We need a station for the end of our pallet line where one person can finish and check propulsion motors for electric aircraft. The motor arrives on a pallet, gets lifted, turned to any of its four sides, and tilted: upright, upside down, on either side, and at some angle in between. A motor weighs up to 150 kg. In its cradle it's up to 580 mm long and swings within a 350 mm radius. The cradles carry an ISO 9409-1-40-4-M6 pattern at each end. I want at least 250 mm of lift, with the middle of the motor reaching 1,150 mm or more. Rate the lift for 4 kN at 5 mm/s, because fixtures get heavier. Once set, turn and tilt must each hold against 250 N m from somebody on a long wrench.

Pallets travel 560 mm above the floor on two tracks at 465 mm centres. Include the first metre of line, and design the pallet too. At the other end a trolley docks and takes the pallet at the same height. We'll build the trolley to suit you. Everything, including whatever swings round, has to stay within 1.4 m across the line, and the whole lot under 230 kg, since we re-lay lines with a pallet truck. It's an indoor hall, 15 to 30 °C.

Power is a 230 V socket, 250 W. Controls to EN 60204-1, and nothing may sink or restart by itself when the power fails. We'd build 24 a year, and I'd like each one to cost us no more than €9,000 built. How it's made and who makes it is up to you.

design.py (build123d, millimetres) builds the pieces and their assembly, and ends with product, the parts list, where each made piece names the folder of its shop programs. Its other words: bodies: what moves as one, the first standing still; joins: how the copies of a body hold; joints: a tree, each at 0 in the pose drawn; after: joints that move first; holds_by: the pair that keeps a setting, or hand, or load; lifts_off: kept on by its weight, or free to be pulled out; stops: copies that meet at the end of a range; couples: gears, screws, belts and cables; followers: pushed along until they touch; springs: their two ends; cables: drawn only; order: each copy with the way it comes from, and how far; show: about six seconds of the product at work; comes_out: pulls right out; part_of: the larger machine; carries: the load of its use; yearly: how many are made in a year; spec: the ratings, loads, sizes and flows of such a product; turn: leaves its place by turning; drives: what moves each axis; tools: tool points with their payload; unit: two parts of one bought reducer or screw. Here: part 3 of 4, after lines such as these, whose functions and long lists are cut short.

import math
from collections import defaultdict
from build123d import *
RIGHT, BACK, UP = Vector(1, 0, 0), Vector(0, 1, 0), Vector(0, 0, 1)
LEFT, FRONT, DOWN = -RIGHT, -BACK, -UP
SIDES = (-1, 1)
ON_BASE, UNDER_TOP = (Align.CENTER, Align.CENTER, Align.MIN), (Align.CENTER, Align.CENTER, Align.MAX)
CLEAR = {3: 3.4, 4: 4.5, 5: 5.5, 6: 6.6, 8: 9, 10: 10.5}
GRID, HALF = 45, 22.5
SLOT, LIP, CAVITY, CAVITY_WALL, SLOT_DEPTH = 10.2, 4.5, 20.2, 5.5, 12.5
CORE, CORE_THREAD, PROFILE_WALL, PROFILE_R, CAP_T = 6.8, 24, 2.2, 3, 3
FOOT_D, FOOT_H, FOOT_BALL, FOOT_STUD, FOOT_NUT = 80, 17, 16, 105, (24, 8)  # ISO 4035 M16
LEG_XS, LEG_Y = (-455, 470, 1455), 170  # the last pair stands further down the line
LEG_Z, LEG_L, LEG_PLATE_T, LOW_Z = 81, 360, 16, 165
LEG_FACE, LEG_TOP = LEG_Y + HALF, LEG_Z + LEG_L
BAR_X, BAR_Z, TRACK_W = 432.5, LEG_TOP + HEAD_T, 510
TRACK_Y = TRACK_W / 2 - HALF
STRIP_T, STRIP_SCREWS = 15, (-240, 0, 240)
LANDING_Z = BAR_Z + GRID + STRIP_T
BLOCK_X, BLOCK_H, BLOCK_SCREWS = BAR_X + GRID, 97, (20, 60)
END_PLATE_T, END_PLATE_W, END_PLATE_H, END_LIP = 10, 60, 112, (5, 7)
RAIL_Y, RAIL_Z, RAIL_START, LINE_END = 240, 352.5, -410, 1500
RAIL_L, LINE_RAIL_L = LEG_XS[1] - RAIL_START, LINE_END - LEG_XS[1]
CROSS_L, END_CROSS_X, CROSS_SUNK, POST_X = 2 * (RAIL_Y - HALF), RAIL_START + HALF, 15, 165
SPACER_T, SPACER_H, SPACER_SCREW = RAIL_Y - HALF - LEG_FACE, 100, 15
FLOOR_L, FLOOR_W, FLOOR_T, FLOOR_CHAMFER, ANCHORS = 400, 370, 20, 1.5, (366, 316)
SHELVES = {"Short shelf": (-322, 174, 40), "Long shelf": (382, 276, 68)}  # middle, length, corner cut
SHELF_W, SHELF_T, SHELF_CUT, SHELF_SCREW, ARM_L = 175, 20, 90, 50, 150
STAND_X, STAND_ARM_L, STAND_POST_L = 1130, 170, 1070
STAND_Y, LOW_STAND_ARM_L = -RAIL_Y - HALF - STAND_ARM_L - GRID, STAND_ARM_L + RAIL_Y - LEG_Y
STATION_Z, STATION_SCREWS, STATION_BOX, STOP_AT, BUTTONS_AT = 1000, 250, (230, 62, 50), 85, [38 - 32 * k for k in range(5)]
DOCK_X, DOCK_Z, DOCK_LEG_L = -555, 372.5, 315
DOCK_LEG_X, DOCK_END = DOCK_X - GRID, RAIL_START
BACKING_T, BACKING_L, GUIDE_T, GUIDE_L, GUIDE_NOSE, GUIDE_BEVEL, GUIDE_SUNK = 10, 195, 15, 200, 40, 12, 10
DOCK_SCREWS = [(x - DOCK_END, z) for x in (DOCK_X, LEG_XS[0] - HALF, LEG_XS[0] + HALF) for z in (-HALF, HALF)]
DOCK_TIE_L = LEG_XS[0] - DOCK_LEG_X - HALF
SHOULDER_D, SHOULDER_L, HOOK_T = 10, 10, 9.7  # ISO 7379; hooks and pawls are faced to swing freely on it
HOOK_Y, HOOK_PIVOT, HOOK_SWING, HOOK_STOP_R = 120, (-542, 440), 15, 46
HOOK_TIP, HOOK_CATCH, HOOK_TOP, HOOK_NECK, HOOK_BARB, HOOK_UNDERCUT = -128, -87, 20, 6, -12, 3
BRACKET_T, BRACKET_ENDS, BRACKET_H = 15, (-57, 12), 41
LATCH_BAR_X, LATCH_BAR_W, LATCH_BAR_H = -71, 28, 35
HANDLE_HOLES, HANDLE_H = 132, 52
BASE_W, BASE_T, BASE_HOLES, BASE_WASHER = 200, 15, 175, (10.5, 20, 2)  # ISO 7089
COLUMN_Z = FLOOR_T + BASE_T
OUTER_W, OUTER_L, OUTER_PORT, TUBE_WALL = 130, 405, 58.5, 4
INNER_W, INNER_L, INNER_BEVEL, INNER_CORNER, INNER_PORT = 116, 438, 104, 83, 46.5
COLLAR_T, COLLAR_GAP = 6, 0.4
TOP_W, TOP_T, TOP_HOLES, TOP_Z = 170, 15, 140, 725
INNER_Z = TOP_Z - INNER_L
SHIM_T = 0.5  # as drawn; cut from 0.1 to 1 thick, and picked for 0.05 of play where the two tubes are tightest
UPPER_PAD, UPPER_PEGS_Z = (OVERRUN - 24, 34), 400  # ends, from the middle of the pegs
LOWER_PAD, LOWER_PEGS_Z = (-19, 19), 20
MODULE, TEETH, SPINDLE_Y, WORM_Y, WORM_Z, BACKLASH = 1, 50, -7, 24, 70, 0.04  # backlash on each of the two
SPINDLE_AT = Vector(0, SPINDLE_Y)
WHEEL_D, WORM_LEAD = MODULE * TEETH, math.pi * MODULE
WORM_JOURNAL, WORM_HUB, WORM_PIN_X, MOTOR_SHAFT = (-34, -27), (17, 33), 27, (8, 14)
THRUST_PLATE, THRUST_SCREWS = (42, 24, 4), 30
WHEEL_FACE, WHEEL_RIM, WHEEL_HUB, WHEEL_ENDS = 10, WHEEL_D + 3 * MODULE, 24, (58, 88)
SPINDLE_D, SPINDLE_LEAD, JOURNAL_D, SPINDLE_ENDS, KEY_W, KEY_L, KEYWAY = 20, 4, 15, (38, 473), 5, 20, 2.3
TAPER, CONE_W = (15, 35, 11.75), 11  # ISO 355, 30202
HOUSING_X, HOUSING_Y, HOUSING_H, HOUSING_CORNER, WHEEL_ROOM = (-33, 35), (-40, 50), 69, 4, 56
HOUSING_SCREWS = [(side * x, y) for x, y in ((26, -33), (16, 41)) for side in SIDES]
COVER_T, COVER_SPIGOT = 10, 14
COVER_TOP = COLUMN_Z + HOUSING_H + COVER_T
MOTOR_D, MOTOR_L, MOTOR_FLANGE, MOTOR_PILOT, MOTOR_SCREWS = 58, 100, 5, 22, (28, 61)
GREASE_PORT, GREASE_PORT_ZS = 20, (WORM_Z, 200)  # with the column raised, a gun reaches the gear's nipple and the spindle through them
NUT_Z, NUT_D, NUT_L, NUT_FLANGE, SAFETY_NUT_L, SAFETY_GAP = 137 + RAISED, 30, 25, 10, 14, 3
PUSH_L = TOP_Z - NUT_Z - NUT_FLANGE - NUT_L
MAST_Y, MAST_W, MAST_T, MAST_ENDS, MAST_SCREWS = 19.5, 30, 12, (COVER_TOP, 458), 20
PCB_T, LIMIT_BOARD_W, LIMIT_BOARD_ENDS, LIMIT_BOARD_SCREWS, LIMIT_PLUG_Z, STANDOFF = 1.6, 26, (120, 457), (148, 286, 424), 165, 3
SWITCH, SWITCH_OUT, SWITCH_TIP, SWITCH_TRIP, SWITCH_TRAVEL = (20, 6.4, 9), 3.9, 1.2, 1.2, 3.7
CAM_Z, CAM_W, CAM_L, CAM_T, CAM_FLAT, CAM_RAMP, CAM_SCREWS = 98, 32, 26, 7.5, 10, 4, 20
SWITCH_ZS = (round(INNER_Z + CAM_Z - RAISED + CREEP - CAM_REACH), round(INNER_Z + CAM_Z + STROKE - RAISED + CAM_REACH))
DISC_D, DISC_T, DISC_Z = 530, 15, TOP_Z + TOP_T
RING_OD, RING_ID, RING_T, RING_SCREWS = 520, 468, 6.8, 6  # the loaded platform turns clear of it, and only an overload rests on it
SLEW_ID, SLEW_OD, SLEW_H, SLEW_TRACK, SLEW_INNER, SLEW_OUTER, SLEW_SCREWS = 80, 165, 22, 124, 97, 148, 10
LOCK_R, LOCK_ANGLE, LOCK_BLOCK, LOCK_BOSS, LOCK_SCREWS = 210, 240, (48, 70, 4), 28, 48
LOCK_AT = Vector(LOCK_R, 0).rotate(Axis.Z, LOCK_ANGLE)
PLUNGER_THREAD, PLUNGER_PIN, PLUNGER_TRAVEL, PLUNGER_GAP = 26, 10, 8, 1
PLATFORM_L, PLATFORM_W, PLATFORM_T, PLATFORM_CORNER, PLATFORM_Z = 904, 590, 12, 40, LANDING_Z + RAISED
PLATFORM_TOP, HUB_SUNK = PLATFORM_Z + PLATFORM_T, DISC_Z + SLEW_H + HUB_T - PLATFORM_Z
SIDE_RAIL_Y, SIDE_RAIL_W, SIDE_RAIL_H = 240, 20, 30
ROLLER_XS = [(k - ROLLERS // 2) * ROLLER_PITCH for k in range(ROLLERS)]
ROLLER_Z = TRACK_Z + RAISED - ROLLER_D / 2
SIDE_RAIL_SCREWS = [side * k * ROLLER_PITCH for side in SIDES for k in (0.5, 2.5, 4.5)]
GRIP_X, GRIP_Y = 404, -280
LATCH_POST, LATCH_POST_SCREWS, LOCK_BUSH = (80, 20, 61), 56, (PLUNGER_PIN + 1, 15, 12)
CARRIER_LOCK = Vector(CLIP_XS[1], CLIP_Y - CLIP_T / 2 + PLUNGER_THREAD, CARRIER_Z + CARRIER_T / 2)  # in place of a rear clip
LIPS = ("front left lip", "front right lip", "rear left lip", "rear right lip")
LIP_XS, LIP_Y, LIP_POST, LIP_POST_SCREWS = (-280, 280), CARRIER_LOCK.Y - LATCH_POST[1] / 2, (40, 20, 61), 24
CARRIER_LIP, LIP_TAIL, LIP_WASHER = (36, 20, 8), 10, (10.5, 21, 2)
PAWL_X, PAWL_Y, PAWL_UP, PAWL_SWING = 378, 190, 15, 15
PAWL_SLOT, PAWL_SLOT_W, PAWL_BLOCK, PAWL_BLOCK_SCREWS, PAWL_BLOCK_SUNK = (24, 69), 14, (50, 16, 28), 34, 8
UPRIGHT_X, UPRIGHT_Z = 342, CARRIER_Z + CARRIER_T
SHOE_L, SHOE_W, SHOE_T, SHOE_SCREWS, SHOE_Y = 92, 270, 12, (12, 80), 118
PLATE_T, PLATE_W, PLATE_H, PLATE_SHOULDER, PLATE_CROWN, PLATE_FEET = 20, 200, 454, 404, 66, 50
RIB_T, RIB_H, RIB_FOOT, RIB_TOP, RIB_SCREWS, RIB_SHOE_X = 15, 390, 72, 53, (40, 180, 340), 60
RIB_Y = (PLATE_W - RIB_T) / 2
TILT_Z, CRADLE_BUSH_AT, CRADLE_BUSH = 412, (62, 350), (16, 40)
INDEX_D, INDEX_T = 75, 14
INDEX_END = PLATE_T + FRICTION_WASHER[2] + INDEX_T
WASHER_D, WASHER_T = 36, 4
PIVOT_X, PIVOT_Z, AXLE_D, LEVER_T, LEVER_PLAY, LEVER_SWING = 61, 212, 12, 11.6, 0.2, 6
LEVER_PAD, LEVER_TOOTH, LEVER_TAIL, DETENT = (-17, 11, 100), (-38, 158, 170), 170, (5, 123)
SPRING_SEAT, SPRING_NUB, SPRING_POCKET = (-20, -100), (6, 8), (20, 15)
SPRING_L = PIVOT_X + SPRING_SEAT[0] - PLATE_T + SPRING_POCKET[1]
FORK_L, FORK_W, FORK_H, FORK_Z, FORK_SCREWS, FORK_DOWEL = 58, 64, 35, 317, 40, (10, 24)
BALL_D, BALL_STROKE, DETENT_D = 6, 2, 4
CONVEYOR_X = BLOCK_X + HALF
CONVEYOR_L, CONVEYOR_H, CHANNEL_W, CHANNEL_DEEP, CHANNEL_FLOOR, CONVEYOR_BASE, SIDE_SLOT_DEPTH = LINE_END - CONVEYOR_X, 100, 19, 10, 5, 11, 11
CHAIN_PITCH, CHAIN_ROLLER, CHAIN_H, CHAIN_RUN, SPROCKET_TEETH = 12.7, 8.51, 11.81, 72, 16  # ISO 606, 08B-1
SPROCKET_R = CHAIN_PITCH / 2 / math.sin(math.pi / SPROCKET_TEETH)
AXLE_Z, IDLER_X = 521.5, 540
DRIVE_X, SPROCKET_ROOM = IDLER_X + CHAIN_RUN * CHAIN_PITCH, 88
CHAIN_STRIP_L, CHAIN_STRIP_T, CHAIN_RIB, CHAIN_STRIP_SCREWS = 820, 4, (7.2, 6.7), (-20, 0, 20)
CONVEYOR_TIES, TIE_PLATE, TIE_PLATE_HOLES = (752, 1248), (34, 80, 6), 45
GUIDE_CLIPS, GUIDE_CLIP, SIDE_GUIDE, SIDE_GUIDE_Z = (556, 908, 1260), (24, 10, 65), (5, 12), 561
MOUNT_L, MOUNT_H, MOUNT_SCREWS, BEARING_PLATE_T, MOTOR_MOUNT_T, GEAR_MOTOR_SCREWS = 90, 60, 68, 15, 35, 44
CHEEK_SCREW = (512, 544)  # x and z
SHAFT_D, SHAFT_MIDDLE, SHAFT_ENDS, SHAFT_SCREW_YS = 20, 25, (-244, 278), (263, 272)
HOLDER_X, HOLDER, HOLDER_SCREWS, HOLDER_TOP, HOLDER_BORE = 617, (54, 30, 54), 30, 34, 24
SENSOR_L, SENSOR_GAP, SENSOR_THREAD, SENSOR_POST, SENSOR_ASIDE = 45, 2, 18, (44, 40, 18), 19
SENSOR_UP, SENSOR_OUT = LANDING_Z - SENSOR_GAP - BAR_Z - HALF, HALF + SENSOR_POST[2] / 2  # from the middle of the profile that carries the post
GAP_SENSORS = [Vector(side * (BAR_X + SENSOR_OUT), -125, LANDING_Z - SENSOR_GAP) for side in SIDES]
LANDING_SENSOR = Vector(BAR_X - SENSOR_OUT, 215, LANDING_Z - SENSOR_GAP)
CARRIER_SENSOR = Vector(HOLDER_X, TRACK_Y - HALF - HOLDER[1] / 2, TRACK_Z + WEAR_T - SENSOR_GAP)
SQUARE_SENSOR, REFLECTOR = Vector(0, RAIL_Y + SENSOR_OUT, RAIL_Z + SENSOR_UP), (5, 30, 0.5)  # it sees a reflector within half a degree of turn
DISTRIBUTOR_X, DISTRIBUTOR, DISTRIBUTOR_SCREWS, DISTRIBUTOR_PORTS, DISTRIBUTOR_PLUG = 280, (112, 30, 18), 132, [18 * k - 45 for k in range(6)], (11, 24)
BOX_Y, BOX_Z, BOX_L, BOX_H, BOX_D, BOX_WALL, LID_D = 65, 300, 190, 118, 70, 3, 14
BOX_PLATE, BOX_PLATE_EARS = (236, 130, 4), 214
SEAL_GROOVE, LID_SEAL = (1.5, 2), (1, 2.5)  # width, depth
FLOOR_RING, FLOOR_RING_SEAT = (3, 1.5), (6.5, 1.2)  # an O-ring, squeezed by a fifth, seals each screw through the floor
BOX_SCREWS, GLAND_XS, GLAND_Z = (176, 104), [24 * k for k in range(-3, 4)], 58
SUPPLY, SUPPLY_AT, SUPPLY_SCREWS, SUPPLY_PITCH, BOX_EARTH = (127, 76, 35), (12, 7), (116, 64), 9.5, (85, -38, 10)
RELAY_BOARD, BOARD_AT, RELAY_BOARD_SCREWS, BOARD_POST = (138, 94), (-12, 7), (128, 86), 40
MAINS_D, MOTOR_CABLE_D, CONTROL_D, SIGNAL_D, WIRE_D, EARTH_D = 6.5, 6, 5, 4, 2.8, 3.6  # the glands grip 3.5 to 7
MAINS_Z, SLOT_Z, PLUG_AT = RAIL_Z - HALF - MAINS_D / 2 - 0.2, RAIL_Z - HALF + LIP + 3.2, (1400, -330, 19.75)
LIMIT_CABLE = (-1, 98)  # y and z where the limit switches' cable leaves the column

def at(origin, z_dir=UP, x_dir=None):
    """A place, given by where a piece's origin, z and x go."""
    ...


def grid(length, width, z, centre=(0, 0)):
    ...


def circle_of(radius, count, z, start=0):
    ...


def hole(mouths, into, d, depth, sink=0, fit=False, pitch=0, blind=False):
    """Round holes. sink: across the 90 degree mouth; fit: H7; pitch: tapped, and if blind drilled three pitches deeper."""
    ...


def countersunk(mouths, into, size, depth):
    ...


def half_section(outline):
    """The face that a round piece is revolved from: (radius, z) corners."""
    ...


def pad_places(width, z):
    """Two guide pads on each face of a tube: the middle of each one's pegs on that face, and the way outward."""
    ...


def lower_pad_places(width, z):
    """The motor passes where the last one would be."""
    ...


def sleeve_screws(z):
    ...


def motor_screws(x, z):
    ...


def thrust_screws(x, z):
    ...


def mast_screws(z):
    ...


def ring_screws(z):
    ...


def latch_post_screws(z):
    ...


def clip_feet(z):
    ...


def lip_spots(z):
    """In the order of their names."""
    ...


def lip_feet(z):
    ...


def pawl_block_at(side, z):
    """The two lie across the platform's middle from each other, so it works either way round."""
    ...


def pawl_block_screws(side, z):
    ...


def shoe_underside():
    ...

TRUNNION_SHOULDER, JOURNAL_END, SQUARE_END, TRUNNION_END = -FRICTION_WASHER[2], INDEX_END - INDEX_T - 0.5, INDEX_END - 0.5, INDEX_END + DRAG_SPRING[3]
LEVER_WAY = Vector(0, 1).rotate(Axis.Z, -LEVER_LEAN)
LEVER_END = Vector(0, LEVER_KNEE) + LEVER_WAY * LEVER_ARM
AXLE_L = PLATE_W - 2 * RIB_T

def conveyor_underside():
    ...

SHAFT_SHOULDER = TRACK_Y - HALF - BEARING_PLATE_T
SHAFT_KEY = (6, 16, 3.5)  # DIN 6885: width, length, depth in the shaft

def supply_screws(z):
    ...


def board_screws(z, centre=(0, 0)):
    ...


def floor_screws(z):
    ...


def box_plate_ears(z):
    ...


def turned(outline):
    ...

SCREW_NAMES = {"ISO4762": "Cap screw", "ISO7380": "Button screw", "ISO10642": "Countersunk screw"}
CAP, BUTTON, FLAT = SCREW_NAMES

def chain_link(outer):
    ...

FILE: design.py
def make_chain():
    """Closed round both sprockets, the first of them at the origin."""
    wrap, pins, links = SPROCKET_TEETH // 2, [], (chain_link(False), chain_link(True))
    for start, way in ((0, 1), (CHAIN_RUN * CHAIN_PITCH, -1)):
        pins += [Vector(start + way * k * CHAIN_PITCH, way * SPROCKET_R) for k in range(CHAIN_RUN)]
        pins += [Vector(start + way * CHAIN_RUN * CHAIN_PITCH, 0) + Vector(0, way * SPROCKET_R).rotate(Axis.Z, -k * 180 / wrap) for k in range(wrap)]
    spots = [Location((p + q) / 2, (0, 0, math.degrees(math.atan2(q.Y - p.Y, q.X - p.X)))) for p, q in zip(pins, pins[1:] + pins[:1])]
    return Part(Compound([links[k % 2].moved(spot) for k, spot in enumerate(spots)]).wrapped)


def box_shell(depth):
    """A half of the die-cast enclosure, open toward +z, with a post in each corner."""
    with BuildPart() as shell:
        with BuildSketch():
            RectangleRounded(BOX_L, BOX_H, 5)
        extrude(amount=depth)
        fillet(shell.edges().group_by(Axis.Z)[0], 2)
        chamfer(shell.edges().group_by(Axis.Z)[-1], 0.6)
        with BuildSketch(Plane.XY.offset(BOX_WALL)):
            RectangleRounded(BOX_L - 2 * BOX_WALL, BOX_H - 2 * BOX_WALL, 2)
            with GridLocations(BOX_SCREWS[0] + 4, BOX_SCREWS[1] + 4, 2, 2):
                RectangleRounded(14, 14, 4, mode=Mode.SUBTRACT)
        extrude(amount=depth, mode=Mode.SUBTRACT)
    return shell.part


def make_control_box():
    with BuildPart() as box:
        add(box_shell(BOX_D))
        with Locations(BOX_EARTH):
            Cylinder(5, BOX_EARTH[2] - BOX_WALL, align=UNDER_TOP)
        hole([BOX_EARTH], DOWN, 4, 8.5)
        hole(grid(*BOX_SCREWS, 0), UP, 5, 14)
        hole(grid(*BOX_SCREWS, BOX_D), DOWN, 4, 13)
        hole(floor_screws(0), UP, CLEAR[3], BOX_WALL)
        hole(floor_screws(0), UP, *FLOOR_RING_SEAT)
        hole([(x, -BOX_H / 2, GLAND_Z) for x in GLAND_XS], BACK, 12.4, BOX_WALL)
    return box.part


def seal_track(width):
    """On the floor of the groove in the lid's rim"""
    with BuildSketch(Plane.XY.offset(LID_D - SEAL_GROOVE[1])) as track:
        for inset, mode in ((0.6 * BOX_WALL - width / 2, Mode.ADD), (0.6 * BOX_WALL + width / 2, Mode.SUBTRACT)):
            RectangleRounded(BOX_L - 2 * inset, BOX_H - 2 * inset, 5 - inset, mode=mode)
    return track.sketch


def make_control_lid():
    with BuildPart() as lid:
        add(box_shell(LID_D))
        extrude(seal_track(SEAL_GROOVE[0]), SEAL_GROOVE[1], mode=Mode.SUBTRACT)
        countersunk(grid(*BOX_SCREWS, 0), UP, 4, LID_D)
    return lid.part


def make_lid_seal():
    """Drawn free; the box's rim squeezes it by a fifth."""
    with BuildPart() as seal:
        extrude(seal_track(LID_SEAL[0]), LID_SEAL[1])
    return seal.part


def make_floor_ring():
    bore, cord = FLOOR_RING
    with BuildPart() as ring:
        Torus((bore + cord) / 2, cord / 2)
    return ring.part


def make_board_post():
    across, depth = 5.5, 8
    with BuildPart() as post:
        Cylinder(0.59 * across, BOARD_POST, align=ON_BASE)
        chamfer(post.edges().filter_by(GeomType.CIRCLE), 0.08 * across)
        with BuildSketch():
            RegularPolygon(across / 2, 6, major_radius=False, rotation=30)
        extrude(amount=BOARD_POST, mode=Mode.INTERSECT)
        hole([(0, 0, 0), (0, 0, BOARD_POST - depth)], UP, 3, depth)
    return post.part


def make_power_supply():
    length, width, height = SUPPLY
    with BuildPart() as supply:
        Box(*SUPPLY, align=ON_BASE)
        with Locations((length / 2, 0, 12)):
            Box(34, width, height, align=ON_BASE, mode=Mode.SUBTRACT)
        with Locations(*[(length / 2 - 8, SUPPLY_PITCH * k, 12) for k in range(-3, 4)]):  # screw terminals
            Box(12, 8, 10, align=ON_BASE)
        hole(grid(*SUPPLY_SCREWS, 0), UP, 3, 7)
    return supply.part


def make_gland():
    with BuildPart() as gland:
        revolve(half_section([(0, -8), (6, -8), (6, 5.5), (8.3, 5.5), (8.3, 17), (6, 22), (0, 22)]), Axis.Z)
        with BuildSketch():
            RegularPolygon(7.5, 6, major_radius=False)
        extrude(amount=3.5)
        Cylinder(3.3, 60, mode=Mode.SUBTRACT)
    return gland.part


def panel_nut(across, thick):
    """M12."""
    with BuildPart() as nut:
        with BuildSketch():
            RegularPolygon(across / 2, 6, major_radius=False)
            Circle(6, mode=Mode.SUBTRACT)
        extrude(amount=thick)
    return nut.part


def eared_box(size, screws):
    """A plastic case on a strap that two M8 screws hold to a profile."""
    with BuildPart() as case:
        with BuildSketch():
            RectangleRounded(screws + 18, 28, 6)
        extrude(amount=4)
        with BuildSketch():
            RectangleRounded(*size[:2], 6)
        extrude(amount=size[2])
        hole([(side * screws / 2, 0, 4) for side in SIDES], DOWN, CLEAR[8], 4)
    return case.part


def make_button_station():
    with BuildPart() as station:
        add(eared_box(STATION_BOX, STATION_SCREWS))
        with Locations(*[(x, 0, STATION_BOX[2]) for x in BUTTONS_AT]):  # reset, up, down, in and out
            Cylinder(14, 9, align=ON_BASE)
    return station.part


def make_distributor():
    with BuildPart() as distributor:
        add(eared_box(DISTRIBUTOR, DISTRIBUTOR_SCREWS))
        with Locations(*[(x, 0, DISTRIBUTOR[2]) for x in DISTRIBUTOR_PORTS]):  # keyed sockets, with their plugs
            Cylinder(DISTRIBUTOR_PLUG[0] / 2, DISTRIBUTOR_PLUG[1], align=ON_BASE)
    return distributor.part


def make_stop_button():
    return turned([(0, 0), (14, 0), (14, 16), (20, 20), (20, 27), (14, 32), (0, 33)])


def make_ring_terminal(size):
    """Its barrel ends 12 + size from the middle of the eye."""
    with BuildPart() as terminal:
        with BuildSketch():
            Circle(min(size, 7.5))
            Rectangle(5, 12 + size, align=(Align.CENTER, Align.MAX))
            Circle(size / 2 + 0.2, mode=Mode.SUBTRACT)
        extrude(amount=1)
        with Locations((0, -8 - size, 0)):
            Box(5, 8, 4, align=ON_BASE)
    return terminal.part


def make_mains_plug():
    """CEE 7/7. Its cord leaves along +z."""
    with BuildPart() as plug:
        revolve(half_section([(0, 0), (18.4, 0), (18.4, 17.5), (19.75, 17.5), (19.75, 21.5), (9, 38), (6.4, 38), (5, 62), (0, 62)]), Axis.Z)
        with GridLocations(19, 0, 2, 1):
            Cylinder(2.4, 19, align=UNDER_TOP)
        with GridLocations(0, 40, 1, 2):  # channels for the earth clips
            Box(9, 9.6, 17.5, align=ON_BASE, mode=Mode.SUBTRACT)
    return plug.part


def make_cable_tie():
    """It goes round the rail, whose middle is its origin, and the cable under it."""
    with BuildPart() as tie:
        with BuildSketch(mode=Mode.PRIVATE) as loop:
            RectangleRounded(GRID, GRID, PROFILE_R)
            with Locations((0, MAINS_Z - RAIL_Z)):
                Circle(MAINS_D / 2 + 0.4)
            make_hull()
        with BuildSketch():
            add(loop.sketch)
            offset(amount=1.3)
            add(loop.sketch, mode=Mode.SUBTRACT)
        extrude(amount=2.4, both=True)
        with Locations((HALF + 2.8, 0)):  # its head, behind the rail
            Box(5.6, 8, 7.9)
    return tie.part


# ---------------------------------------------------------------- where each copy stands, and the order of assembly

# Screws on what turns, lifts or travels, the set screws and the ball plungers are fitted with medium thread lock
places, bodies, screw_kinds, joins, order = defaultdict(list), defaultdict(list, frame=[]), {}, [], []


def standing(origin, out):
    """A place with z along out and y upward."""
    return at(origin, out, UP.cross(out))


def copy(piece, place, body="frame"):
    places[piece].append(place)
    name = f"{piece}-{len(places[piece])}"
    bodies[body].append(name)
    return name


def put(copies, way=UP, travel=60, **how):
    return [{"put": [copies] if isinstance(copies, str) else copies, "from": way, "travel": travel, **how}]


def group(name, steps):
    """Builds something aside, and gives the name by which it is put in."""
    order.append({"group": name, "steps": steps})
    return "@" + name


def screws(standard, size, length, seats, out, body="frame", sunk=0):
    """The step that drives screws whose heads bear at the seats, sunk so far under the face."""
    piece = f"{SCREW_NAMES[standard]} M{size}x{length}"
    screw_kinds[piece] = (standard, size, length)
    return put([copy(piece, at(spot, out), body) for spot in seats], out, length + sunk + 2)


def nuts(spots, out, along, depth=LIP):
    """The steps that drop hammer nuts into a slot, under spots on the profile's face."""
    return [step for spot in spots for step in put(copy("Hammer nut", at(Vector(spot) - out * depth, out, along)), out, 14, turn={"at": spot, "axis": out, "angle": 90})]


def connectors(spots, out):
    """Button screws in a profile's cores, whose heads slide into the slot of the next profile."""
    return screws(BUTTON, 8, 25, [Vector(spot) + out * LIP for spot in spots], out)


def tie_between(piece, start, way, length, x_dir=None):
    """A profile with a connector in each end, built aside."""
    name = copy(piece, at(start, way, x_dir))
    return group(name.lower(), put(name) + connectors([start], -way) + connectors([Vector(start) + way * length], way))


def pressed(name, into):
    joins.append([name, into, "press"])
    return name


def capped(profile, spots, out):
    return [step for spot in spots for step in put(pressed(copy("End cap", at(spot, out)), profile), out, 14)]


def foot(x, y, along):
    plate = put(copy("Leg plate", at((x, y, LEG_Z), DOWN, along)), DOWN, 20)
    plate += screws(CAP, 8, 25, [Vector(x, y, LEG_Z - LEG_PLATE_T + 8.5) + along * (side * HALF) for side in SIDES], DOWN)
    stud = copy("Foot stud", Pos(x, y))
    unit = put([stud, copy("Foot base", Pos(x, y))]) + put(copy("Foot nut", Pos(x, y, LEG_Z - LEG_PLATE_T - FOOT_NUT[1])), UP, 50)
    return plate + put(group(stud.lower(), unit), DOWN, 45)


def leg_pair(x, inward):
    """Two legs with their low cross member."""
    legs = [copy("Leg", at((x, side * LEG_Y, LEG_Z), UP, inward)) for side in SIDES]
    return put(legs), tie_between("Low cross member", (x + inward.X * HALF, HALF - LEG_Y, LOW_Z), BACK, 2 * (LEG_Y - HALF), UP)


def head_plates(x, pieces):
    steps = put([copy(piece, at((x, side * LEG_Y, LEG_TOP), UP, RIGHT * (side if piece == "Head plate" else 1))) for side, piece in zip(SIDES, pieces)])
    return steps + screws(CAP, 8, 25, grid(GRID, 2 * LEG_Y, BAR_Z - 8.2, (x, 0)), UP)


def end_bar(side):
    """The bar that the platform lands on, with its two corner blocks."""
    x, top = side * BAR_X, BAR_Z + GRID
    bar = copy("End bar", at((x, CAP_T - TRACK_W / 2, BAR_Z + HALF), BACK))
    steps = put(bar) + nuts([(x, y, top) for y in STRIP_SCREWS], UP, BACK) + nuts([(x, y * TRACK_Y, BAR_Z) for y in SIDES], DOWN, BACK)
    steps += capped(bar, [(x, CAP_T - TRACK_W / 2, BAR_Z + HALF)], FRONT) + capped(bar, [(x, TRACK_W / 2 - CAP_T, BAR_Z + HALF)], BACK)
    steps += put(copy("Landing strip" if side > 0 else "Dock strip", at((x, 0, top), UP, BACK)))
    steps += screws(FLAT, 8, 25, [(x, y, LANDING_Z) for y in STRIP_SCREWS], UP)
    steps = put(group(bar.lower(), steps)) + screws(CAP, 8, 22, [(x, y * TRACK_Y, LEG_TOP) for y in SIDES], DOWN)
    for y in (-TRACK_Y, TRACK_Y):
        block = copy("Corner block", at((side * BLOCK_X, y, BAR_Z), UP, RIGHT * side))
        unit = copy("Ball unit", Pos(side * BLOCK_X, y, BAR_Z + BLOCK_H))
        steps += put(block, UP, 110) + put(unit, UP, 24)
        joins.append([unit, block, "glue"])  # retaining compound
    return steps + screws(CAP, 8, 25, [(side * BLOCK_X, y * TRACK_Y, LEG_TOP) for y in SIDES], DOWN)


def bearing(number, place, shaft_body, housing_body):
    return [copy(f"Bearing {number} inner ring", place, shaft_body), copy(f"Bearing {number} outer ring", place, housing_body)]


def sensor_on_post(piece, face, out):
    """A sensor that looks up from the side of a profile."""
    spot = face - out * (SENSOR_POST[2] / 2) - UP * SENSOR_UP - UP.cross(out) * SENSOR_ASIDE
    steps = nuts([spot], out, UP.cross(out)) + put(copy("Sensor post", standing(spot, out)), out, 20) + screws(CAP, 8, 20, [spot + out * (SENSOR_POST[2] - 8)], out)
    return steps + put(copy(piece, Pos(face)), UP, 70) + put(copy("Sensor nut", Pos(face.X, face.Y, spot.Z + SENSOR_POST[1] / 2)), UP, 20)

def lay_out_middle():
    """Floor plate, posts, cross members and long rails."""
    low = RAIL_Z - HALF
    steps = put(copy("Floor plate", Pos()))
    for x in (-POST_X, POST_X):
        post = copy("Post", at((x, 0, FLOOR_T), UP, BACK))
        steps += put(group(post.lower(), put(post) + connectors([(x, y, low) for y in (-HALF, HALF)], UP)))
        steps += screws(FLAT, 8, 40, [(x, y, 0) for y in (-HALF, HALF)], DOWN)
        steps += put(tie_between("Cross member", (x, -CROSS_L / 2, RAIL_Z), BACK, CROSS_L, LEFT), FRONT, CROSS_L)
    rails = [copy(piece, at((RAIL_START, side * RAIL_Y, RAIL_Z), RIGHT, DOWN)) for side, piece in zip(SIDES, ("Front rail", "Rear rail"))]
    steps += put(rails, LEFT, RAIL_L) + put(tie_between("End cross member", (END_CROSS_X, -CROSS_L / 2, RAIL_Z), BACK, CROSS_L, UP), LEFT, 60)
    rear = RAIL_Y + HALF
    for (name, (x, _, _)), way in zip(SHELVES.items(), (LEFT, RIGHT)):
        arm = copy("Shelf arm", at((x, rear, RAIL_Z), BACK))
        steps += put(group(arm.lower(), put(arm) + connectors([(x, rear, RAIL_Z)], FRONT) + capped(arm, [(x, rear + ARM_L, RAIL_Z)], BACK)), way, 130)
        steps += nuts([(x, rear + SHELF_SCREW, RAIL_Z + HALF)], UP, BACK) + put(copy(name, Pos(x, rear, RAIL_Z + HALF)))
        steps += screws(FLAT, 8, 30, [(x, rear + SHELF_SCREW, RAIL_Z + HALF + SHELF_T)], UP)
    for side, rail in zip(SIDES, rails):
        inward, face = FRONT * side, side * (RAIL_Y - HALF)
        steps += capped(rail, [(RAIL_START, side * RAIL_Y, RAIL_Z)], LEFT) + put(copy("Line rail", at((LEG_XS[1], side * RAIL_Y, RAIL_Z), RIGHT, DOWN)), RIGHT, 20)
        spots = [Vector(x + dx, face, RAIL_Z) for x in LEG_XS[1:] for dx in (-HALF, HALF)]
        steps += nuts(spots, inward, RIGHT) + put([copy("Rail spacer", standing((x, face, RAIL_Z + HALF - SPACER_H), inward)) for x in LEG_XS[1:]], inward, 30)
        steps += screws(CAP, 8, 25, [spot + inward * (SPACER_T - 10) for spot in spots], inward, sunk=10)
    spots = [Vector(DISTRIBUTOR_X + side * DISTRIBUTOR_SCREWS / 2, rear, RAIL_Z) for side in SIDES]
    steps += nuts(spots, BACK, RIGHT) + put(copy("Sensor distributor", standing((DISTRIBUTOR_X, rear, RAIL_Z), BACK)), BACK)
    return steps + screws(BUTTON, 8, 16, [spot + BACK * 4 for spot in spots], BACK) + sensor_on_post("Square sensor", SQUARE_SENSOR, BACK)


def lay_out_stand():
    """A post on a foot of its own, which two arms tie to the front rail and the low rail. It is lowered over their connectors."""
    arm = tie_between("Stand arm", (STAND_X, STAND_Y + GRID, RAIL_Z), BACK, STAND_ARM_L)
    post, station = copy("Stand post", at((STAND_X, STAND_Y, LEG_Z), UP, BACK)), at((STAND_X, STAND_Y - GRID, STATION_Z), FRONT, UP)
    steps = put(post) + capped(post, [(STAND_X, STAND_Y + y, LEG_Z + STAND_POST_L) for y in (-HALF, HALF)], UP)
    spots = [station.position + UP * (side * STATION_SCREWS / 2) for side in SIDES]
    steps += nuts(spots, FRONT, UP) + put([copy("Button station", station), copy("Stop button", station * Pos(STOP_AT, 0, STATION_BOX[2]))], FRONT)
    steps += screws(BUTTON, 8, 16, [spot + FRONT * 4 for spot in spots], FRONT)
    return put(arm, RIGHT, LINE_END - STAND_X + GRID) + put(group("control stand", steps), UP, RAIL_Z) + foot(STAND_X, STAND_Y, BACK)


BOX = standing((POST_X + HALF + BOX_PLATE[2], BOX_Y, BOX_Z), RIGHT)
BOARD_Z, EARTH_AT = BOX_WALL + BOARD_POST, Vector(POST_X + HALF, 200, RAIL_Z)


def in_box(*spot):
    return (BOX * Pos(*spot)).position


def lay_out_controller():
    """The box is hung and wired open. Plugs, terminals and fuses all face the lid, which carries nothing."""
    behind = -BOX_PLATE[2]
    steps = put(copy("Control box", BOX)) + put([copy("Floor O-ring", BOX * Pos(spot)) for spot in floor_screws(FLOOR_RING_SEAT[1] / 2)], LEFT, 5)
    steps += put(copy("Box plate", BOX), LEFT) + screws(FLAT, 5, 16, [in_box(*spot) for spot in grid(*BOX_SCREWS, behind)], LEFT)
    steps += put([copy("Cable gland", at(in_box(x, -BOX_H / 2, GLAND_Z), DOWN)) for x in GLAND_XS], DOWN, 12)
    steps += [{"put": [copy("Gland nut", at(in_box(x, BOX_WALL - BOX_H / 2, GLAND_Z))) for x in GLAND_XS], "path": [UP * 10, RIGHT * 30]}]
    steps += put(copy("Power supply", BOX * Pos(*SUPPLY_AT, BOX_WALL)), RIGHT, BOX_D) + screws(FLAT, 3, 12, [in_box(*spot) for spot in supply_screws(behind)], LEFT)
    steps += put([copy("Board post", BOX * Pos(spot)) for spot in board_screws(BOX_WALL, BOARD_AT)], RIGHT, BOX_D)
    steps += screws(FLAT, 3, 12, [in_box(*spot) for spot in board_screws(behind, BOARD_AT)], LEFT)
    steps += put(copy("Box earth terminal", BOX * Location(BOX_EARTH, 180)), RIGHT, BOX_D) + screws(CAP, 4, 8, [in_box(*BOX_EARTH) + RIGHT], RIGHT)
    steps += put(copy("Relay board", BOX * Pos(*BOARD_AT, BOARD_Z)), RIGHT, 30) + screws(CAP, 3, 8, [in_box(*spot) for spot in board_screws(BOARD_Z + PCB_T, BOARD_AT)], RIGHT)
    fixing = nuts([in_box(*spot) for spot in box_plate_ears(behind)], RIGHT, BACK) + put(group("controller", steps), RIGHT, 30)
    fixing += screws(BUTTON, 8, 16, [in_box(*spot) for spot in box_plate_ears(0)], RIGHT)
    fixing += nuts([EARTH_AT], RIGHT, BACK) + put(copy("Earth terminal", standing(EARTH_AT, RIGHT)), RIGHT, 10) + screws(BUTTON, 8, 12, [EARTH_AT + RIGHT], RIGHT)
    lid, seal = (copy(piece, BOX * at((0, 0, BOX_D + LID_D), DOWN)) for piece in ("Control lid", "Lid seal"))
    fixing += put(group("lid", put(lid) + put(seal, LEFT, 5)), RIGHT, 30)
    return fixing + screws(FLAT, 4, 25, [in_box(*spot) for spot in grid(*BOX_SCREWS, BOX_D + LID_D)], RIGHT)


def lay_out_latch():
    x, z = HOOK_PIVOT
    steps = put([copy("Latch hook", at((x, side * HOOK_Y + HOOK_T / 2, z), FRONT), "latch") for side in SIDES])
    bar = Vector(x + LATCH_BAR_X, 0, z + HOOK_TOP)
    steps += put(copy("Latch bar", at(bar, UP, BACK), "latch")) + screws(CAP, 5, 30, grid(14, 2 * HOOK_Y, bar.Z + LATCH_BAR_H - 12, (bar.X, 0)), UP, "latch")
    steps += put(copy("Bow handle", at(bar + UP * LATCH_BAR_H, UP, BACK), "latch"))
    steps += screws(CAP, 8, 20, [bar + (0, side * HANDLE_HOLES / 2, LATCH_BAR_H + 8) for side in SIDES], UP, "latch")
    face = HOOK_Y + SHOULDER_L / 2
    seats = [(DOCK_X, side * (face + BRACKET_T / 2), DOCK_Z + GRID) for side in SIDES]
    fixing = nuts(seats, UP, BACK) + put([copy("Latch bracket", at((x, y, z), FRONT)) for _, y, _ in seats])
    fixing += screws(CAP, 8, 50, [Vector(spot) + UP * BRACKET_H for spot in seats], UP) + put(group("latch", steps), UP, 50)
    for side in SIDES:
        fixing += put(copy("Shoulder screw", at((x, side * face, z), FRONT * side)), FRONT * side, 26)
        fixing += screws(CAP, 6, 20, [(x - HOOK_STOP_R, side * (face + BRACKET_T), z)], BACK * side)
    return fixing


def lay_out_dock_end():
    x = LEG_XS[0]
    steps, member = leg_pair(x, RIGHT)
    tie = tie_between("Dock tie", (DOCK_LEG_X + HALF, HALF, LOW_Z), RIGHT, DOCK_TIE_L)
    steps += put(group("low tie", put(member) + put(tie, BACK, LEG_Y)), DOWN, 120)
    dock_leg = copy("Dock leg", at((DOCK_LEG_X, 0, LEG_Z), UP, BACK))
    steps += put(dock_leg, UP, 120) + capped(dock_leg, [(DOCK_LEG_X, y, LEG_Z + DOCK_LEG_L) for y in (-HALF, HALF)], UP)
    beam = put(copy("Dock beam", at((DOCK_X, -LEG_FACE, DOCK_Z), BACK, UP))) + nuts([(DOCK_X - HALF, y, DOCK_Z - HALF) for y in (-HALF, HALF)], LEFT, BACK)
    steps += put(group("dock beam", beam), UP, 100) + screws(CAP, 8, 55, [(DOCK_LEG_X - HALF, y, DOCK_Z - HALF) for y in (-HALF, HALF)], LEFT)
    for side in SIDES:
        out, origin = BACK * side, Vector(DOCK_END, side * LEG_FACE, DOCK_Z)
        spots = [origin + (dx, 0, dz) for dx, dz in DOCK_SCREWS]
        steps += nuts(spots[2:], out, UP) + nuts([(x + GRID, side * LEG_Y, RAIL_Z)], RIGHT, UP)
        steps += put(copy("Dock backing", at(origin, out)), out) + put(copy("Dock guide", at(origin + out * BACKING_T, out)), out)
        seats = [spot + out * (BACKING_T + GUIDE_T - GUIDE_SUNK) for spot in spots]
        steps += screws(CAP, 8, 35, seats[:2], out) + screws(CAP, 8, 25, seats[2:], out) + foot(x, side * LEG_Y, RIGHT)
    steps += foot(DOCK_LEG_X, 0, BACK) + head_plates(x, ("Head plate", "Head plate")) + end_bar(-1)
    steps += put([copy("End plate", standing((-BLOCK_X - HALF, side * TRACK_Y, LEG_TOP), LEFT)) for side in SIDES], LEFT, 20)
    steps += screws(CAP, 6, 16, [(4 - BLOCK_X - HALF - END_PLATE_T, side * TRACK_Y, BAR_Z + z) for side in SIDES for z in BLOCK_SCREWS], LEFT)
    steps += sensor_on_post("Gap sensor", GAP_SENSORS[0], LEFT) + lay_out_latch()
    return put(group("dock end", steps), LEFT, 100) + screws(CAP, 8, 40, [(END_CROSS_X + HALF - CROSS_SUNK, side * LEG_Y, RAIL_Z) for side in SIDES], RIGHT, sunk=CROSS_SUNK)


def conveyor_side(side):
    """One rail with its sprockets, wear strip and side guide, built aside."""
    out, y = BACK * side, side * TRACK_Y
    outside, inside, strip = y + side * HALF, y - side * HALF, Vector(CONVEYOR_X + CONVEYOR_L / 2, y, BAR_Z + CONVEYOR_H - CHANNEL_DEEP)
    rail = copy("Conveyor rail", standing((CONVEYOR_X, y, BAR_Z), RIGHT))
    steps = put(rail) + put(copy("Chain strip", standing(strip, RIGHT))) + screws(FLAT, 3, 12, [strip + (x, 0, CHAIN_RIB[1]) for x in CHAIN_STRIP_SCREWS], UP)
    idler = at((IDLER_X, y, AXLE_Z), FRONT)
    steps += put([copy("Idler sleeve", idler), copy("Idler sprocket", idler, "rear idler" if side > 0 else "front idler")], LEFT, 80)
    steps += nuts([(IDLER_X, outside, AXLE_Z)], out, RIGHT, SIDE_SLOT_DEPTH - 6) + screws(BUTTON, 8, 40, [(IDLER_X, inside, AXLE_Z)], -out)
    steps += [step for way in (FRONT, BACK) for step in screws(BUTTON, 4, 12, [Vector(CHEEK_SCREW[0], y, CHEEK_SCREW[1]) + way * HALF], way)]
    steps += put(copy("Drive sprocket", at((DRIVE_X, y, AXLE_Z), BACK, UP), "chain shaft"), RIGHT, 85)
    spots = [Vector(x, outside, AXLE_Z) for x in GUIDE_CLIPS]
    steps += nuts(spots, out, RIGHT) + put([copy("Guide clip", standing(spot, out)) for spot in spots], out) + screws(FLAT, 8, 20, [spot + out * GUIDE_CLIP[1] for spot in spots], out)
    steps += put(copy("Side guide", at((strip.X, outside, SIDE_GUIDE_Z), -out))) + screws(FLAT, 4, 10, [(x, outside - side * SIDE_GUIDE[0], SIDE_GUIDE_Z) for x in GUIDE_CLIPS], -out)
    return group(rail.lower(), steps + nuts([(DRIVE_X + dx * MOUNT_SCREWS / 2, inside, AXLE_Z) for dx in SIDES], -out, RIGHT))


def lay_out_track():
    """The two conveyor rails, their ties and their drive."""
    axis, inside, outside = Vector(DRIVE_X, 0, AXLE_Z), TRACK_Y - HALF, TRACK_Y + HALF
    steps = put(copy("Drive shaft", at(axis, BACK, UP), "chain shaft"))
    for side in SIDES:
        out = BACK * side
        plate = copy("Bearing plate", standing(axis + out * inside, -out))
        rings = bearing("6004", at(axis + out * SHAFT_SHOULDER, out), "chain shaft", "frame")
        steps += put(rings, out, 90) + put(plate, out, 90) + put(copy("Sprocket key", at(axis + out * TRACK_Y + UP * (SHAFT_D / 2 - SHAFT_KEY[2])), "chain shaft"), UP, 10)
        steps += put(conveyor_side(side), out, 75) + screws(CAP, 8, 25, [axis + out * SHAFT_SHOULDER + RIGHT * (dx * MOUNT_SCREWS / 2) for dx in SIDES], -out)
    face = at(axis + BACK * (outside + MOTOR_MOUNT_T), FRONT, UP)
    motor = put(copy("Motor mount", standing(axis + BACK * outside, BACK))) + put([copy("Gear motor", face), copy("Gear motor shaft", face, "chain shaft")], BACK, 40)
    motor += screws(CAP, 5, 35, [axis + (x, outside + 7, z) for x, z, _ in circle_of(GEAR_MOTOR_SCREWS / 2, 4, 0, 45)], FRONT)
    spots = [axis + (dx * (MOUNT_SCREWS / 2 + 2), outside, 0) for dx in SIDES]
    steps += nuts(spots, BACK, RIGHT) + put(group("chain drive", motor), BACK, 40) + screws(CAP, 8, 30, [spot + BACK * (MOTOR_MOUNT_T - 15) for spot in spots], BACK)
    steps += put([copy("Set screw", at(axis + (0, y, SHAFT_D / 2 + 1)), "chain shaft") for y in SHAFT_SCREW_YS], UP, 30)
    for x in CONVEYOR_TIES:
        steps += put(copy("Conveyor tie", at((x, -inside, BAR_Z + HALF), BACK)), DOWN) + nuts([(x, side * (inside - HALF), BAR_Z) for side in SIDES], DOWN, BACK)
        steps += put([copy("Tie plate", Pos(x, side * inside, BAR_Z - TIE_PLATE[2])) for side in SIDES], DOWN, 20)
        steps += screws(BUTTON, 8, 16, [(x, side * (inside + dy), BAR_Z - TIE_PLATE[2]) for side in SIDES for dy in (-HALF, HALF)], DOWN)
    steps += [{"put": [copy("Chain", at((IDLER_X, side * TRACK_Y, AXLE_Z), FRONT))], "in_place": "threaded"} for side in SIDES]
    spot = Vector(HOLDER_X, inside, AXLE_Z)
    spots = [spot + RIGHT * (side * HOLDER_SCREWS / 2) for side in SIDES]
    steps += nuts(spots, FRONT, RIGHT) + put(copy("Sensor holder", standing(spot, FRONT)), FRONT) + screws(CAP, 8, 35, [s + FRONT * (HOLDER[1] - 5) for s in spots], FRONT, sunk=5)
    steps += put(copy("Sensor", Pos(CARRIER_SENSOR)), UP, 70)
    return group("track", steps + put(copy("Sensor nut", Pos(HOLDER_X, CARRIER_SENSOR.Y, AXLE_Z + HOLDER_TOP)), UP, 10))


def lay_out_conveyor():
    near, far = LEG_XS[1:]
    (steps, near_member), (far_legs, far_member) = leg_pair(near, LEFT), leg_pair(far, RIGHT)
    steps += put(near_member, DOWN, 120) + far_legs + put(far_member, DOWN, 120)
    lower = RAIL_Z + HALF - SPACER_H + SPACER_SCREW
    for side in SIDES:
        rail = tie_between("Low rail", (near + GRID, side * LEG_Y, LOW_Z), RIGHT, far - near - 2 * GRID, DOWN)
        if side < 0:
            arm = tie_between("Low stand arm", (STAND_X, STAND_Y + GRID, LOW_Z), BACK, LOW_STAND_ARM_L)
            rail = group("front low rail", put(rail) + put(arm, RIGHT, far - STAND_X))
        steps += put(rail, DOWN, 120)
        steps += foot(near, side * LEG_Y, RIGHT) + foot(far, side * LEG_Y, RIGHT)
        steps += nuts([(x + dx, side * LEG_FACE, lower) for x in (near, far) for dx in (-HALF, HALF)], BACK * side, UP)
    steps += head_plates(near, ("Front head plate", "Rear head plate")) + head_plates(far, ("Head plate", "Head plate")) + end_bar(1)
    steps += sensor_on_post("Gap sensor", GAP_SENSORS[1], RIGHT) + sensor_on_post("Sensor", LANDING_SENSOR, LEFT)
    steps += put(lay_out_track(), UP, 120) + screws(CAP, 8, 25, [(x, side * TRACK_Y, LEG_TOP) for x in conveyor_underside() if x not in CONVEYOR_TIES for side in SIDES], DOWN)
    steps = put(group("conveyor", steps), RIGHT, 1150)
    for side in SIDES:
        steps += screws(CAP, 8, 25, [(x + dx, side * (RAIL_Y - HALF - 10), lower) for x in (near, far) for dx in (-HALF, HALF)], BACK * side)
    return steps


def lay_out_lift_drive():
    on_axis = lambda z, way=UP: at(SPINDLE_AT + UP * z, way)
    taper = lambda z, way: put([copy("Taper cone", on_axis(z, way), "spindle"), copy("Taper cup", on_axis(z, way))], DOWN, 65)
    lower, upper = WHEEL_ENDS[0] - TAPER[2], WHEEL_ENDS[1] + TAPER[2]
    mast = lambda z, out: at((0, MAST_Y + out, z), BACK, UP)
    cover = put(copy("Gear cover", at((0, 0, COVER_TOP), DOWN, LEFT))) + put(copy("Switch mast", mast(0, 0)), UP, 20) + screws(CAP, 5, 16, mast_screws(COVER_TOP - COVER_T + 5.4), DOWN)
    spindle = put([copy("Spindle", on_axis(0), "spindle"), copy("Spindle nut", on_axis(NUT_Z), "lift"), copy("Safety nut", on_axis(NUT_Z - SAFETY_GAP - SAFETY_NUT_L), "lift")])
    spindle += put(group("gear cover", cover), DOWN, 80) + put(copy("Bearing shim", on_axis(upper)), DOWN, 65) + taper(upper, DOWN)
    spindle += put(copy("Wheel key", standing((JOURNAL_D / 2 - 3, SPINDLE_Y, sum(WHEEL_ENDS) / 2), RIGHT), "spindle"), RIGHT, 10)
    spindle += put(copy("Worm wheel", on_axis(WORM_Z), "spindle"), DOWN, 55) + taper(lower, UP)
    spindle += put(copy("Lock nut", on_axis(WHEEL_ENDS[0] - CONE_W - 5), "spindle"), DOWN, 12)
    axis, face = Vector(0, WORM_Y, WORM_Z), at((HOUSING_X[1], WORM_Y, WORM_Z), LEFT, FRONT)
    worm = copy("Worm", at(axis, RIGHT, FRONT), "worm")
    motor = put([copy("Lift motor", face), copy("Lift motor shaft", face, "worm")]) + put(worm, LEFT, 20)
    motor += put(pressed(copy("Worm pin", Pos(axis + (WORM_PIN_X, 0, -6)), "worm"), worm), UP, 16)
    steps = put(copy("Gear housing", Pos(0, 0, COLUMN_Z))) + put(group("spindle", spindle), UP, 75) + screws(CAP, 5, 16, [(x, y, COVER_TOP) for x, y in HOUSING_SCREWS], UP)
    steps += put(group("lift motor", motor), RIGHT, 65, lead=WORM_LEAD, at=axis) + screws(CAP, 4, 12, motor_screws(HOUSING_X[1] + MOTOR_FLANGE, WORM_Z), RIGHT)
    tip = bearing("626", at(axis + RIGHT * WORM_JOURNAL[1], LEFT), "worm", "frame")
    pressed(tip[0], worm)
    steps += put(tip, LEFT, 12) + put(copy("Thrust plate", at(axis + RIGHT * HOUSING_X[0], LEFT, UP)), LEFT, 12)
    steps += screws(CAP, 4, 12, thrust_screws(HOUSING_X[0] - THRUST_PLATE[2], WORM_Z), LEFT)
    steps += put(copy("Grease nipple", at((HOUSING_X[0], SPINDLE_Y, WORM_Z), LEFT)), LEFT, 12)  # the gear runs in EP 00 grease, the spindle in EP 2
    tube = copy("Push tube", on_axis(TOP_Z - PUSH_L), "lift")
    sleeves = [copy("Push sleeve", on_axis(NUT_Z + NUT_FLANGE), "lift"), copy("Push sleeve", on_axis(TOP_Z, DOWN), "lift")]
    joins.extend([sleeve, tube, "weld"] for sleeve in sleeves)
    steps += put(group("push tube", put(tube) + put(sleeves[0], DOWN, 20) + put(sleeves[1], UP, 45)), UP, 90)
    for spot in sleeve_screws(NUT_Z):
        steps += screws(CAP, 5, 20, [spot], DOWN, "lift")
    board = copy("Limit board", mast(0, MAST_T + STANDOFF))
    switches = put(board)
    for z, name in zip(SWITCH_ZS, ("lower switch", "upper switch")):
        switch = copy("Limit switch", mast(z, MAST_T + STANDOFF + PCB_T))
        switches += put([switch, copy("Switch button", places["Limit switch"][-1], name)], BACK, 10)
        joins.append([switch, board, "solder"])
    steps += put([copy("Board spacer", mast(z, MAST_T)) for z in LIMIT_BOARD_SCREWS], BACK, 10) + put(group("limit board", switches), BACK, 10)
    return group("lift drive", steps + screws(CAP, 3, 10, [mast(z, MAST_T + STANDOFF + PCB_T).position for z in LIMIT_BOARD_SCREWS], BACK))


def lay_out_column():
    inner, wall, mouth = put(copy("Inner tube", Pos(0, 0, INNER_Z), "lift")), INNER_W / 2 - TUBE_WALL, COLUMN_Z + OUTER_L
    for spot, way in lower_pad_places(INNER_W, INNER_Z + LOWER_PEGS_Z):
        inner += put(copy("Lower shim", at(spot + way * SHIM_T, -way, UP), "lift"), way, 6)
        inner += put(pressed(copy("Lower pad", places["Lower shim"][-1], "lift"), "Inner tube-1"), way, 6)
    inner += put(copy("Switch cam", at((0, wall, INNER_Z + CAM_Z), RIGHT, UP), "lift"), DOWN, CAM_Z + CAM_L)
    inner += screws(FLAT, 3, 10, [(side * CAM_SCREWS / 2, INNER_W / 2, INNER_Z + CAM_Z) for side in SIDES], BACK, "lift")
    tubes = put(copy("Outer tube", Pos(0, 0, COLUMN_Z))) + put(copy("Column grommet", at((OUTER_W / 2 - TUBE_WALL, *LIMIT_CABLE), RIGHT)), RIGHT, 8)
    tubes += put([copy("Port plug", at((TUBE_WALL - OUTER_W / 2, SPINDLE_Y, z), LEFT)) for z in GREASE_PORT_ZS], LEFT, 8)
    for spot, way in pad_places(OUTER_W - 2 * TUBE_WALL - 2 * SHIM_T, UPPER_PEGS_Z):
        pair = copy("Upper shim", at(spot, way, UP)), pressed(copy("Upper pad", at(spot, way, UP)), "Outer tube-1")
        tubes += [{"put": [name], "path": [-way * 6, UP * 80]} for name in pair]
    tubes += put(group("inner tube", inner), DOWN, TOP_Z) + put(copy("Collar", Pos(0, 0, mouth)), UP, 300) + screws(FLAT, 5, 16, grid(2 * OUTER_PORT, 2 * OUTER_PORT, mouth + COLLAR_T), UP)
    steps = put(copy("Foot plate", Pos(0, 0, FLOOR_T))) + put(lay_out_lift_drive()) + screws(FLAT, 6, 25, [(x, y, FLOOR_T) for x, y in HOUSING_SCREWS], DOWN)
    steps += put(group("tubes", tubes), UP, TOP_Z, aside={"Switch button-2": FRONT * SWITCH_TRAVEL}) + screws(FLAT, 5, 30, grid(2 * OUTER_PORT, 2 * OUTER_PORT, FLOOR_T), DOWN)
    steps += put(copy("Top plate", Pos(0, 0, TOP_Z), "lift")) + screws(CAP, 8, 25, grid(2 * INNER_PORT, 2 * INNER_PORT, DISC_Z - 9), UP, "lift")
    steps += screws(CAP, 5, 20, sleeve_screws(DISC_Z - 7), UP, "lift")
    fixing = put(group("column", steps), UP, 400) + put([copy("Foot washer", Pos(spot)) for spot in grid(BASE_HOLES, BASE_HOLES, COLUMN_Z)], UP, 10)
    return fixing + screws(CAP, 10, 35, grid(BASE_HOLES, BASE_HOLES, COLUMN_Z + BASE_WASHER[2]), UP)


def index_plunger(place, body, pin_body):
    return [copy("Plunger body", place, body), copy("Plunger pin", place, pin_body)]


def lay_out_turntable():
    slew, top = Pos(0, 0, DISC_Z), DISC_Z + DISC_T
    steps = put([copy("Slewing outer ring", slew, "lift"), copy("Slewing inner ring", slew, "platform")])
    steps += screws(CAP, 5, 30, circle_of(SLEW_OUTER / 2, SLEW_SCREWS, DISC_Z + SLEW_H - 5.4), UP, "lift")
    steps += put(copy("Disc", slew, "lift")) + screws(CAP, 10, 20, grid(TOP_HOLES, TOP_HOLES, TOP_Z + 7), DOWN, "lift", sunk=7)
    steps += put(copy("Support ring", Pos(0, 0, top), "lift")) + screws(FLAT, 5, 16, ring_screws(top + RING_T), UP, "lift")
    steps += put(copy("Lock block", Pos(LOCK_AT + UP * DISC_Z), "lift"), DOWN, 30)
    steps += screws(FLAT, 6, 16, [LOCK_AT + (0, side * LOCK_SCREWS / 2, DISC_Z - LOCK_BLOCK[2]) for side in SIDES], DOWN, "lift")
    steps += put(index_plunger(at(LOCK_AT + UP * (PLATFORM_Z - PLUNGER_GAP - PLUNGER_THREAD), DOWN), "lift", "turn lock"), DOWN, 50)
    return steps + put(copy("Hub", Pos(0, 0, DISC_Z + SLEW_H), "platform"))


PAWLS = {-1: "dock pawl", 1: "conveyor pawl"}


def pawl_pivot(side):
    return Vector(side * PAWL_X, side * PAWL_Y, PLATFORM_TOP + PAWL_UP)


def lay_out_platform():
    plate = copy("Platform plate", Pos(0, 0, PLATFORM_Z), "platform")
    steps = put(plate) + put([pressed(copy("Index bush", Pos(spot), "platform"), plate) for spot in circle_of(LOCK_R, 4, PLATFORM_Z, LOCK_ANGLE)], DOWN, 15)
    for side in SIDES:
        inward = FRONT * side
        steps += put(copy("Side rail", at((0, side * SIDE_RAIL_Y, PLATFORM_TOP), UP, LEFT * side), "platform"))
        steps += screws(BUTTON, 6, 40, [(x, side * SIDE_RAIL_Y, PLATFORM_TOP + SIDE_RAIL_H) for x in SIDE_RAIL_SCREWS], UP, "platform")
        steps += put([copy("Track roller", at((x, side * (SIDE_RAIL_Y - SIDE_RAIL_W / 2), ROLLER_Z), inward), "platform") for x in ROLLER_XS], inward, 14)
        steps += put([copy("Platform clip", standing(spot, inward), "platform") for spot in clip_feet(PLATFORM_TOP) if spot[1] * side > 0])
        grip = Pos(side * GRIP_X, GRIP_Y, PLATFORM_TOP)
        steps += put([copy("Grip stud", grip, "platform"), copy("Platform grip", grip * Pos(0, 0, 14), "platform")], UP, 15)
        steps += put(copy("Pawl block", at(pawl_block_at(side, PLATFORM_TOP), UP, RIGHT * side), "platform"))
        steps += screws(CAP, 6, 30, pawl_block_screws(side, PLATFORM_TOP + PAWL_BLOCK[2] - PAWL_BLOCK_SUNK), UP, "platform")
        steps += put(copy("Stop pawl", standing(pawl_pivot(side) - inward * (HOOK_T / 2), inward), PAWLS[side]))
        steps += put(copy("Shoulder screw", at(pawl_pivot(side) - inward * (SHOULDER_L / 2), inward), "platform"), inward, 26)
        reflector = copy("Reflector", at((0, side * (RING_OD + PLATFORM_W) / 4, PLATFORM_Z), DOWN), "platform")
        steps += put(reflector, DOWN, 5)
        joins.append([reflector, plate, "glue"])
    steps += put(copy("Latch post", Pos(CARRIER_LOCK.X, CARRIER_LOCK.Y - LATCH_POST[1] / 2, PLATFORM_TOP), "platform"))
    steps += put([copy("Lip post", Pos(spot), "platform") for spot in lip_spots(PLATFORM_TOP)])
    steps += screws(FLAT, 6, 25, clip_feet(PLATFORM_Z) + lip_feet(PLATFORM_Z), DOWN, "platform")
    steps += screws(FLAT, 8, 30, latch_post_screws(PLATFORM_Z), DOWN, "platform")
    return put(group("platform", steps)) + screws(CAP, 5, 25, circle_of(SLEW_INNER / 2, SLEW_SCREWS, PLATFORM_TOP), UP, "platform")


HANDS = {-1: "left", 1: "right"}
BALL_SUNK = BALL_D / 2 - math.sqrt(BALL_D ** 2 - DETENT_D ** 2) / 2


def on_upright(side, x, y, z):
    return Vector(side * (UPRIGHT_X + x), side * y, UPRIGHT_Z + z)


SPRING_ENDS = [on_upright(1, PIVOT_X + SPRING_SEAT[0] - x, 0, PIVOT_Z + SPRING_SEAT[1]) for x in (SPRING_L, 0)]

def lay_out_upright(side):
    """The right lever is sprung shut, and drops into the next notch when it is let go. The left one is a second bolt, which a detent parks open, so that one person can tilt."""
    hand, out, across = HANDS[side], RIGHT * side, BACK * side
    spot = lambda x, y, z: on_upright(side, x, y, z)
    on_axis = lambda x: standing(spot(x, 0, TILT_Z), out)
    tilt, lever = f"{hand} trunnion", f"{hand} lever"
    plate = copy(f"{hand.title()} upright plate", standing(spot(0, 0, 0), out), "carrier")
    bush = copy("Cradle bush", at(spot(0, side * CRADLE_BUSH_AT[0], CRADLE_BUSH_AT[1]), out), "carrier")
    steps = put(plate) + put(pressed(bush, plate), out, 25)
    steps += put(pressed(copy("Tilt bush", on_axis(0), "carrier"), plate), out, 25) + put(copy("Friction washer", on_axis(TRUNNION_SHOULDER), tilt), -out, 10)
    steps += put(copy("Trunnion", on_axis(0), tilt), -out, 45)
    for piece, x in (("Friction washer", PLATE_T), ("Index disc", INDEX_END - INDEX_T), ("Drag spring", INDEX_END), ("End washer", TRUNNION_END)):
        steps += put(copy(piece, on_axis(x), tilt), out, 25)
    steps += screws(BUTTON, 8, 20, [spot(TRUNNION_END + WASHER_T, 0, TILT_Z)], out, tilt)
    steps += put(pressed(copy("Fork dowel", at(spot(PLATE_T - FORK_DOWEL[1] / 2, 0, FORK_Z + FORK_H / 2), out), "carrier"), plate), out, 20)
    steps += put(copy("Lever fork", standing(spot(PLATE_T, 0, FORK_Z + FORK_H / 2), out), "carrier"), out, 20)
    steps += screws(CAP, 8, 25, [spot(9, y * FORK_SCREWS / 2, FORK_Z + FORK_H / 2) for y in SIDES], -out, "carrier")
    arm = put(copy("Tilt lever", standing(spot(PIVOT_X, LEVER_T / 2, PIVOT_Z), -across), lever))
    way = out * LEVER_WAY.X + UP * LEVER_WAY.Y
    arm += put(copy("Lever grip", at(spot(PIVOT_X + LEVER_END.X, 0, PIVOT_Z + LEVER_END.Y), way, across), lever), way, 15)
    arm += put(copy("Lever axle", at(spot(PIVOT_X, -AXLE_L / 2, PIVOT_Z), across), "carrier"), across, AXLE_L)
    for y in SIDES:
        arm += put(copy("Axle spacer", at(spot(PIVOT_X, y * (LEVER_T / 2 + 0.1), PIVOT_Z), across * y), "carrier"), across * y, AXLE_L / 2)
    if side > 0:
        steps += put(copy("Lever spring", at(SPRING_ENDS[0], out), "carrier"), out, 20)
    steps += put(group(lever, arm), out, 70)
    if side < 0:
        nose = spot(PIVOT_X + DETENT[0], (LEVER_T + LEVER_PLAY) / 2, PIVOT_Z + DETENT[1])
        ball = nose + across * (BALL_D / 2 - BALL_SUNK - LEVER_PLAY / 2)
        steps += put([copy("Detent body", at(nose, -across), "carrier"), copy("Detent ball", Pos(ball), "left detent")], across, 32)
    for y in SIDES:
        steps += put(copy("Upright rib", standing(spot(PLATE_T, y * RIB_Y, SHOE_T), -across), "carrier"), across * y, 20)
        steps += screws(BUTTON, 6, 25, [spot(PIVOT_X, y * PLATE_W / 2, PIVOT_Z)], across * y, "carrier")
    steps += screws(CAP, 6, 25, [spot(7, y * RIB_Y, SHOE_T + z) for y in SIDES for z in RIB_SCREWS], -out, "carrier")
    steps += put(copy("Upright shoe", at(spot(0, 0, 0), UP, out), "carrier"), DOWN, 20) + screws(FLAT, 8, 30, [spot(*p) for p in shoe_underside()], DOWN, "carrier")
    fixing = put(group(f"{hand} upright", steps)) + put([pressed(copy("Locating pin", Pos(spot(SHOE_L / 2, y * SHOE_Y, SHOE_T)), "carrier"), "Carrier plate-1") for y in SIDES], UP, 32)
    return fixing + screws(BUTTON, 8, 25, [spot(x, y * SHOE_Y, SHOE_T) for x in SHOE_SCREWS for y in SIDES], UP, "carrier")


def lay_out_lips():
    """They go on when the carrier is in place. A wave washer under each screw's head keeps the lip where it is turned."""
    steps = []
    for name, spot in zip(LIPS, lip_spots(PLATFORM_TOP + LIP_POST[2])):
        steps += put(copy("Carrier lip", at(spot, UP, FRONT if spot.Y > 0 else BACK), name), UP, 20)
        steps += put(copy("Lip washer", Pos(spot + UP * CARRIER_LIP[2]), "platform"), UP, 20)
        steps += put(copy("Shoulder screw", at(spot), "platform"), UP, 26)
    return steps
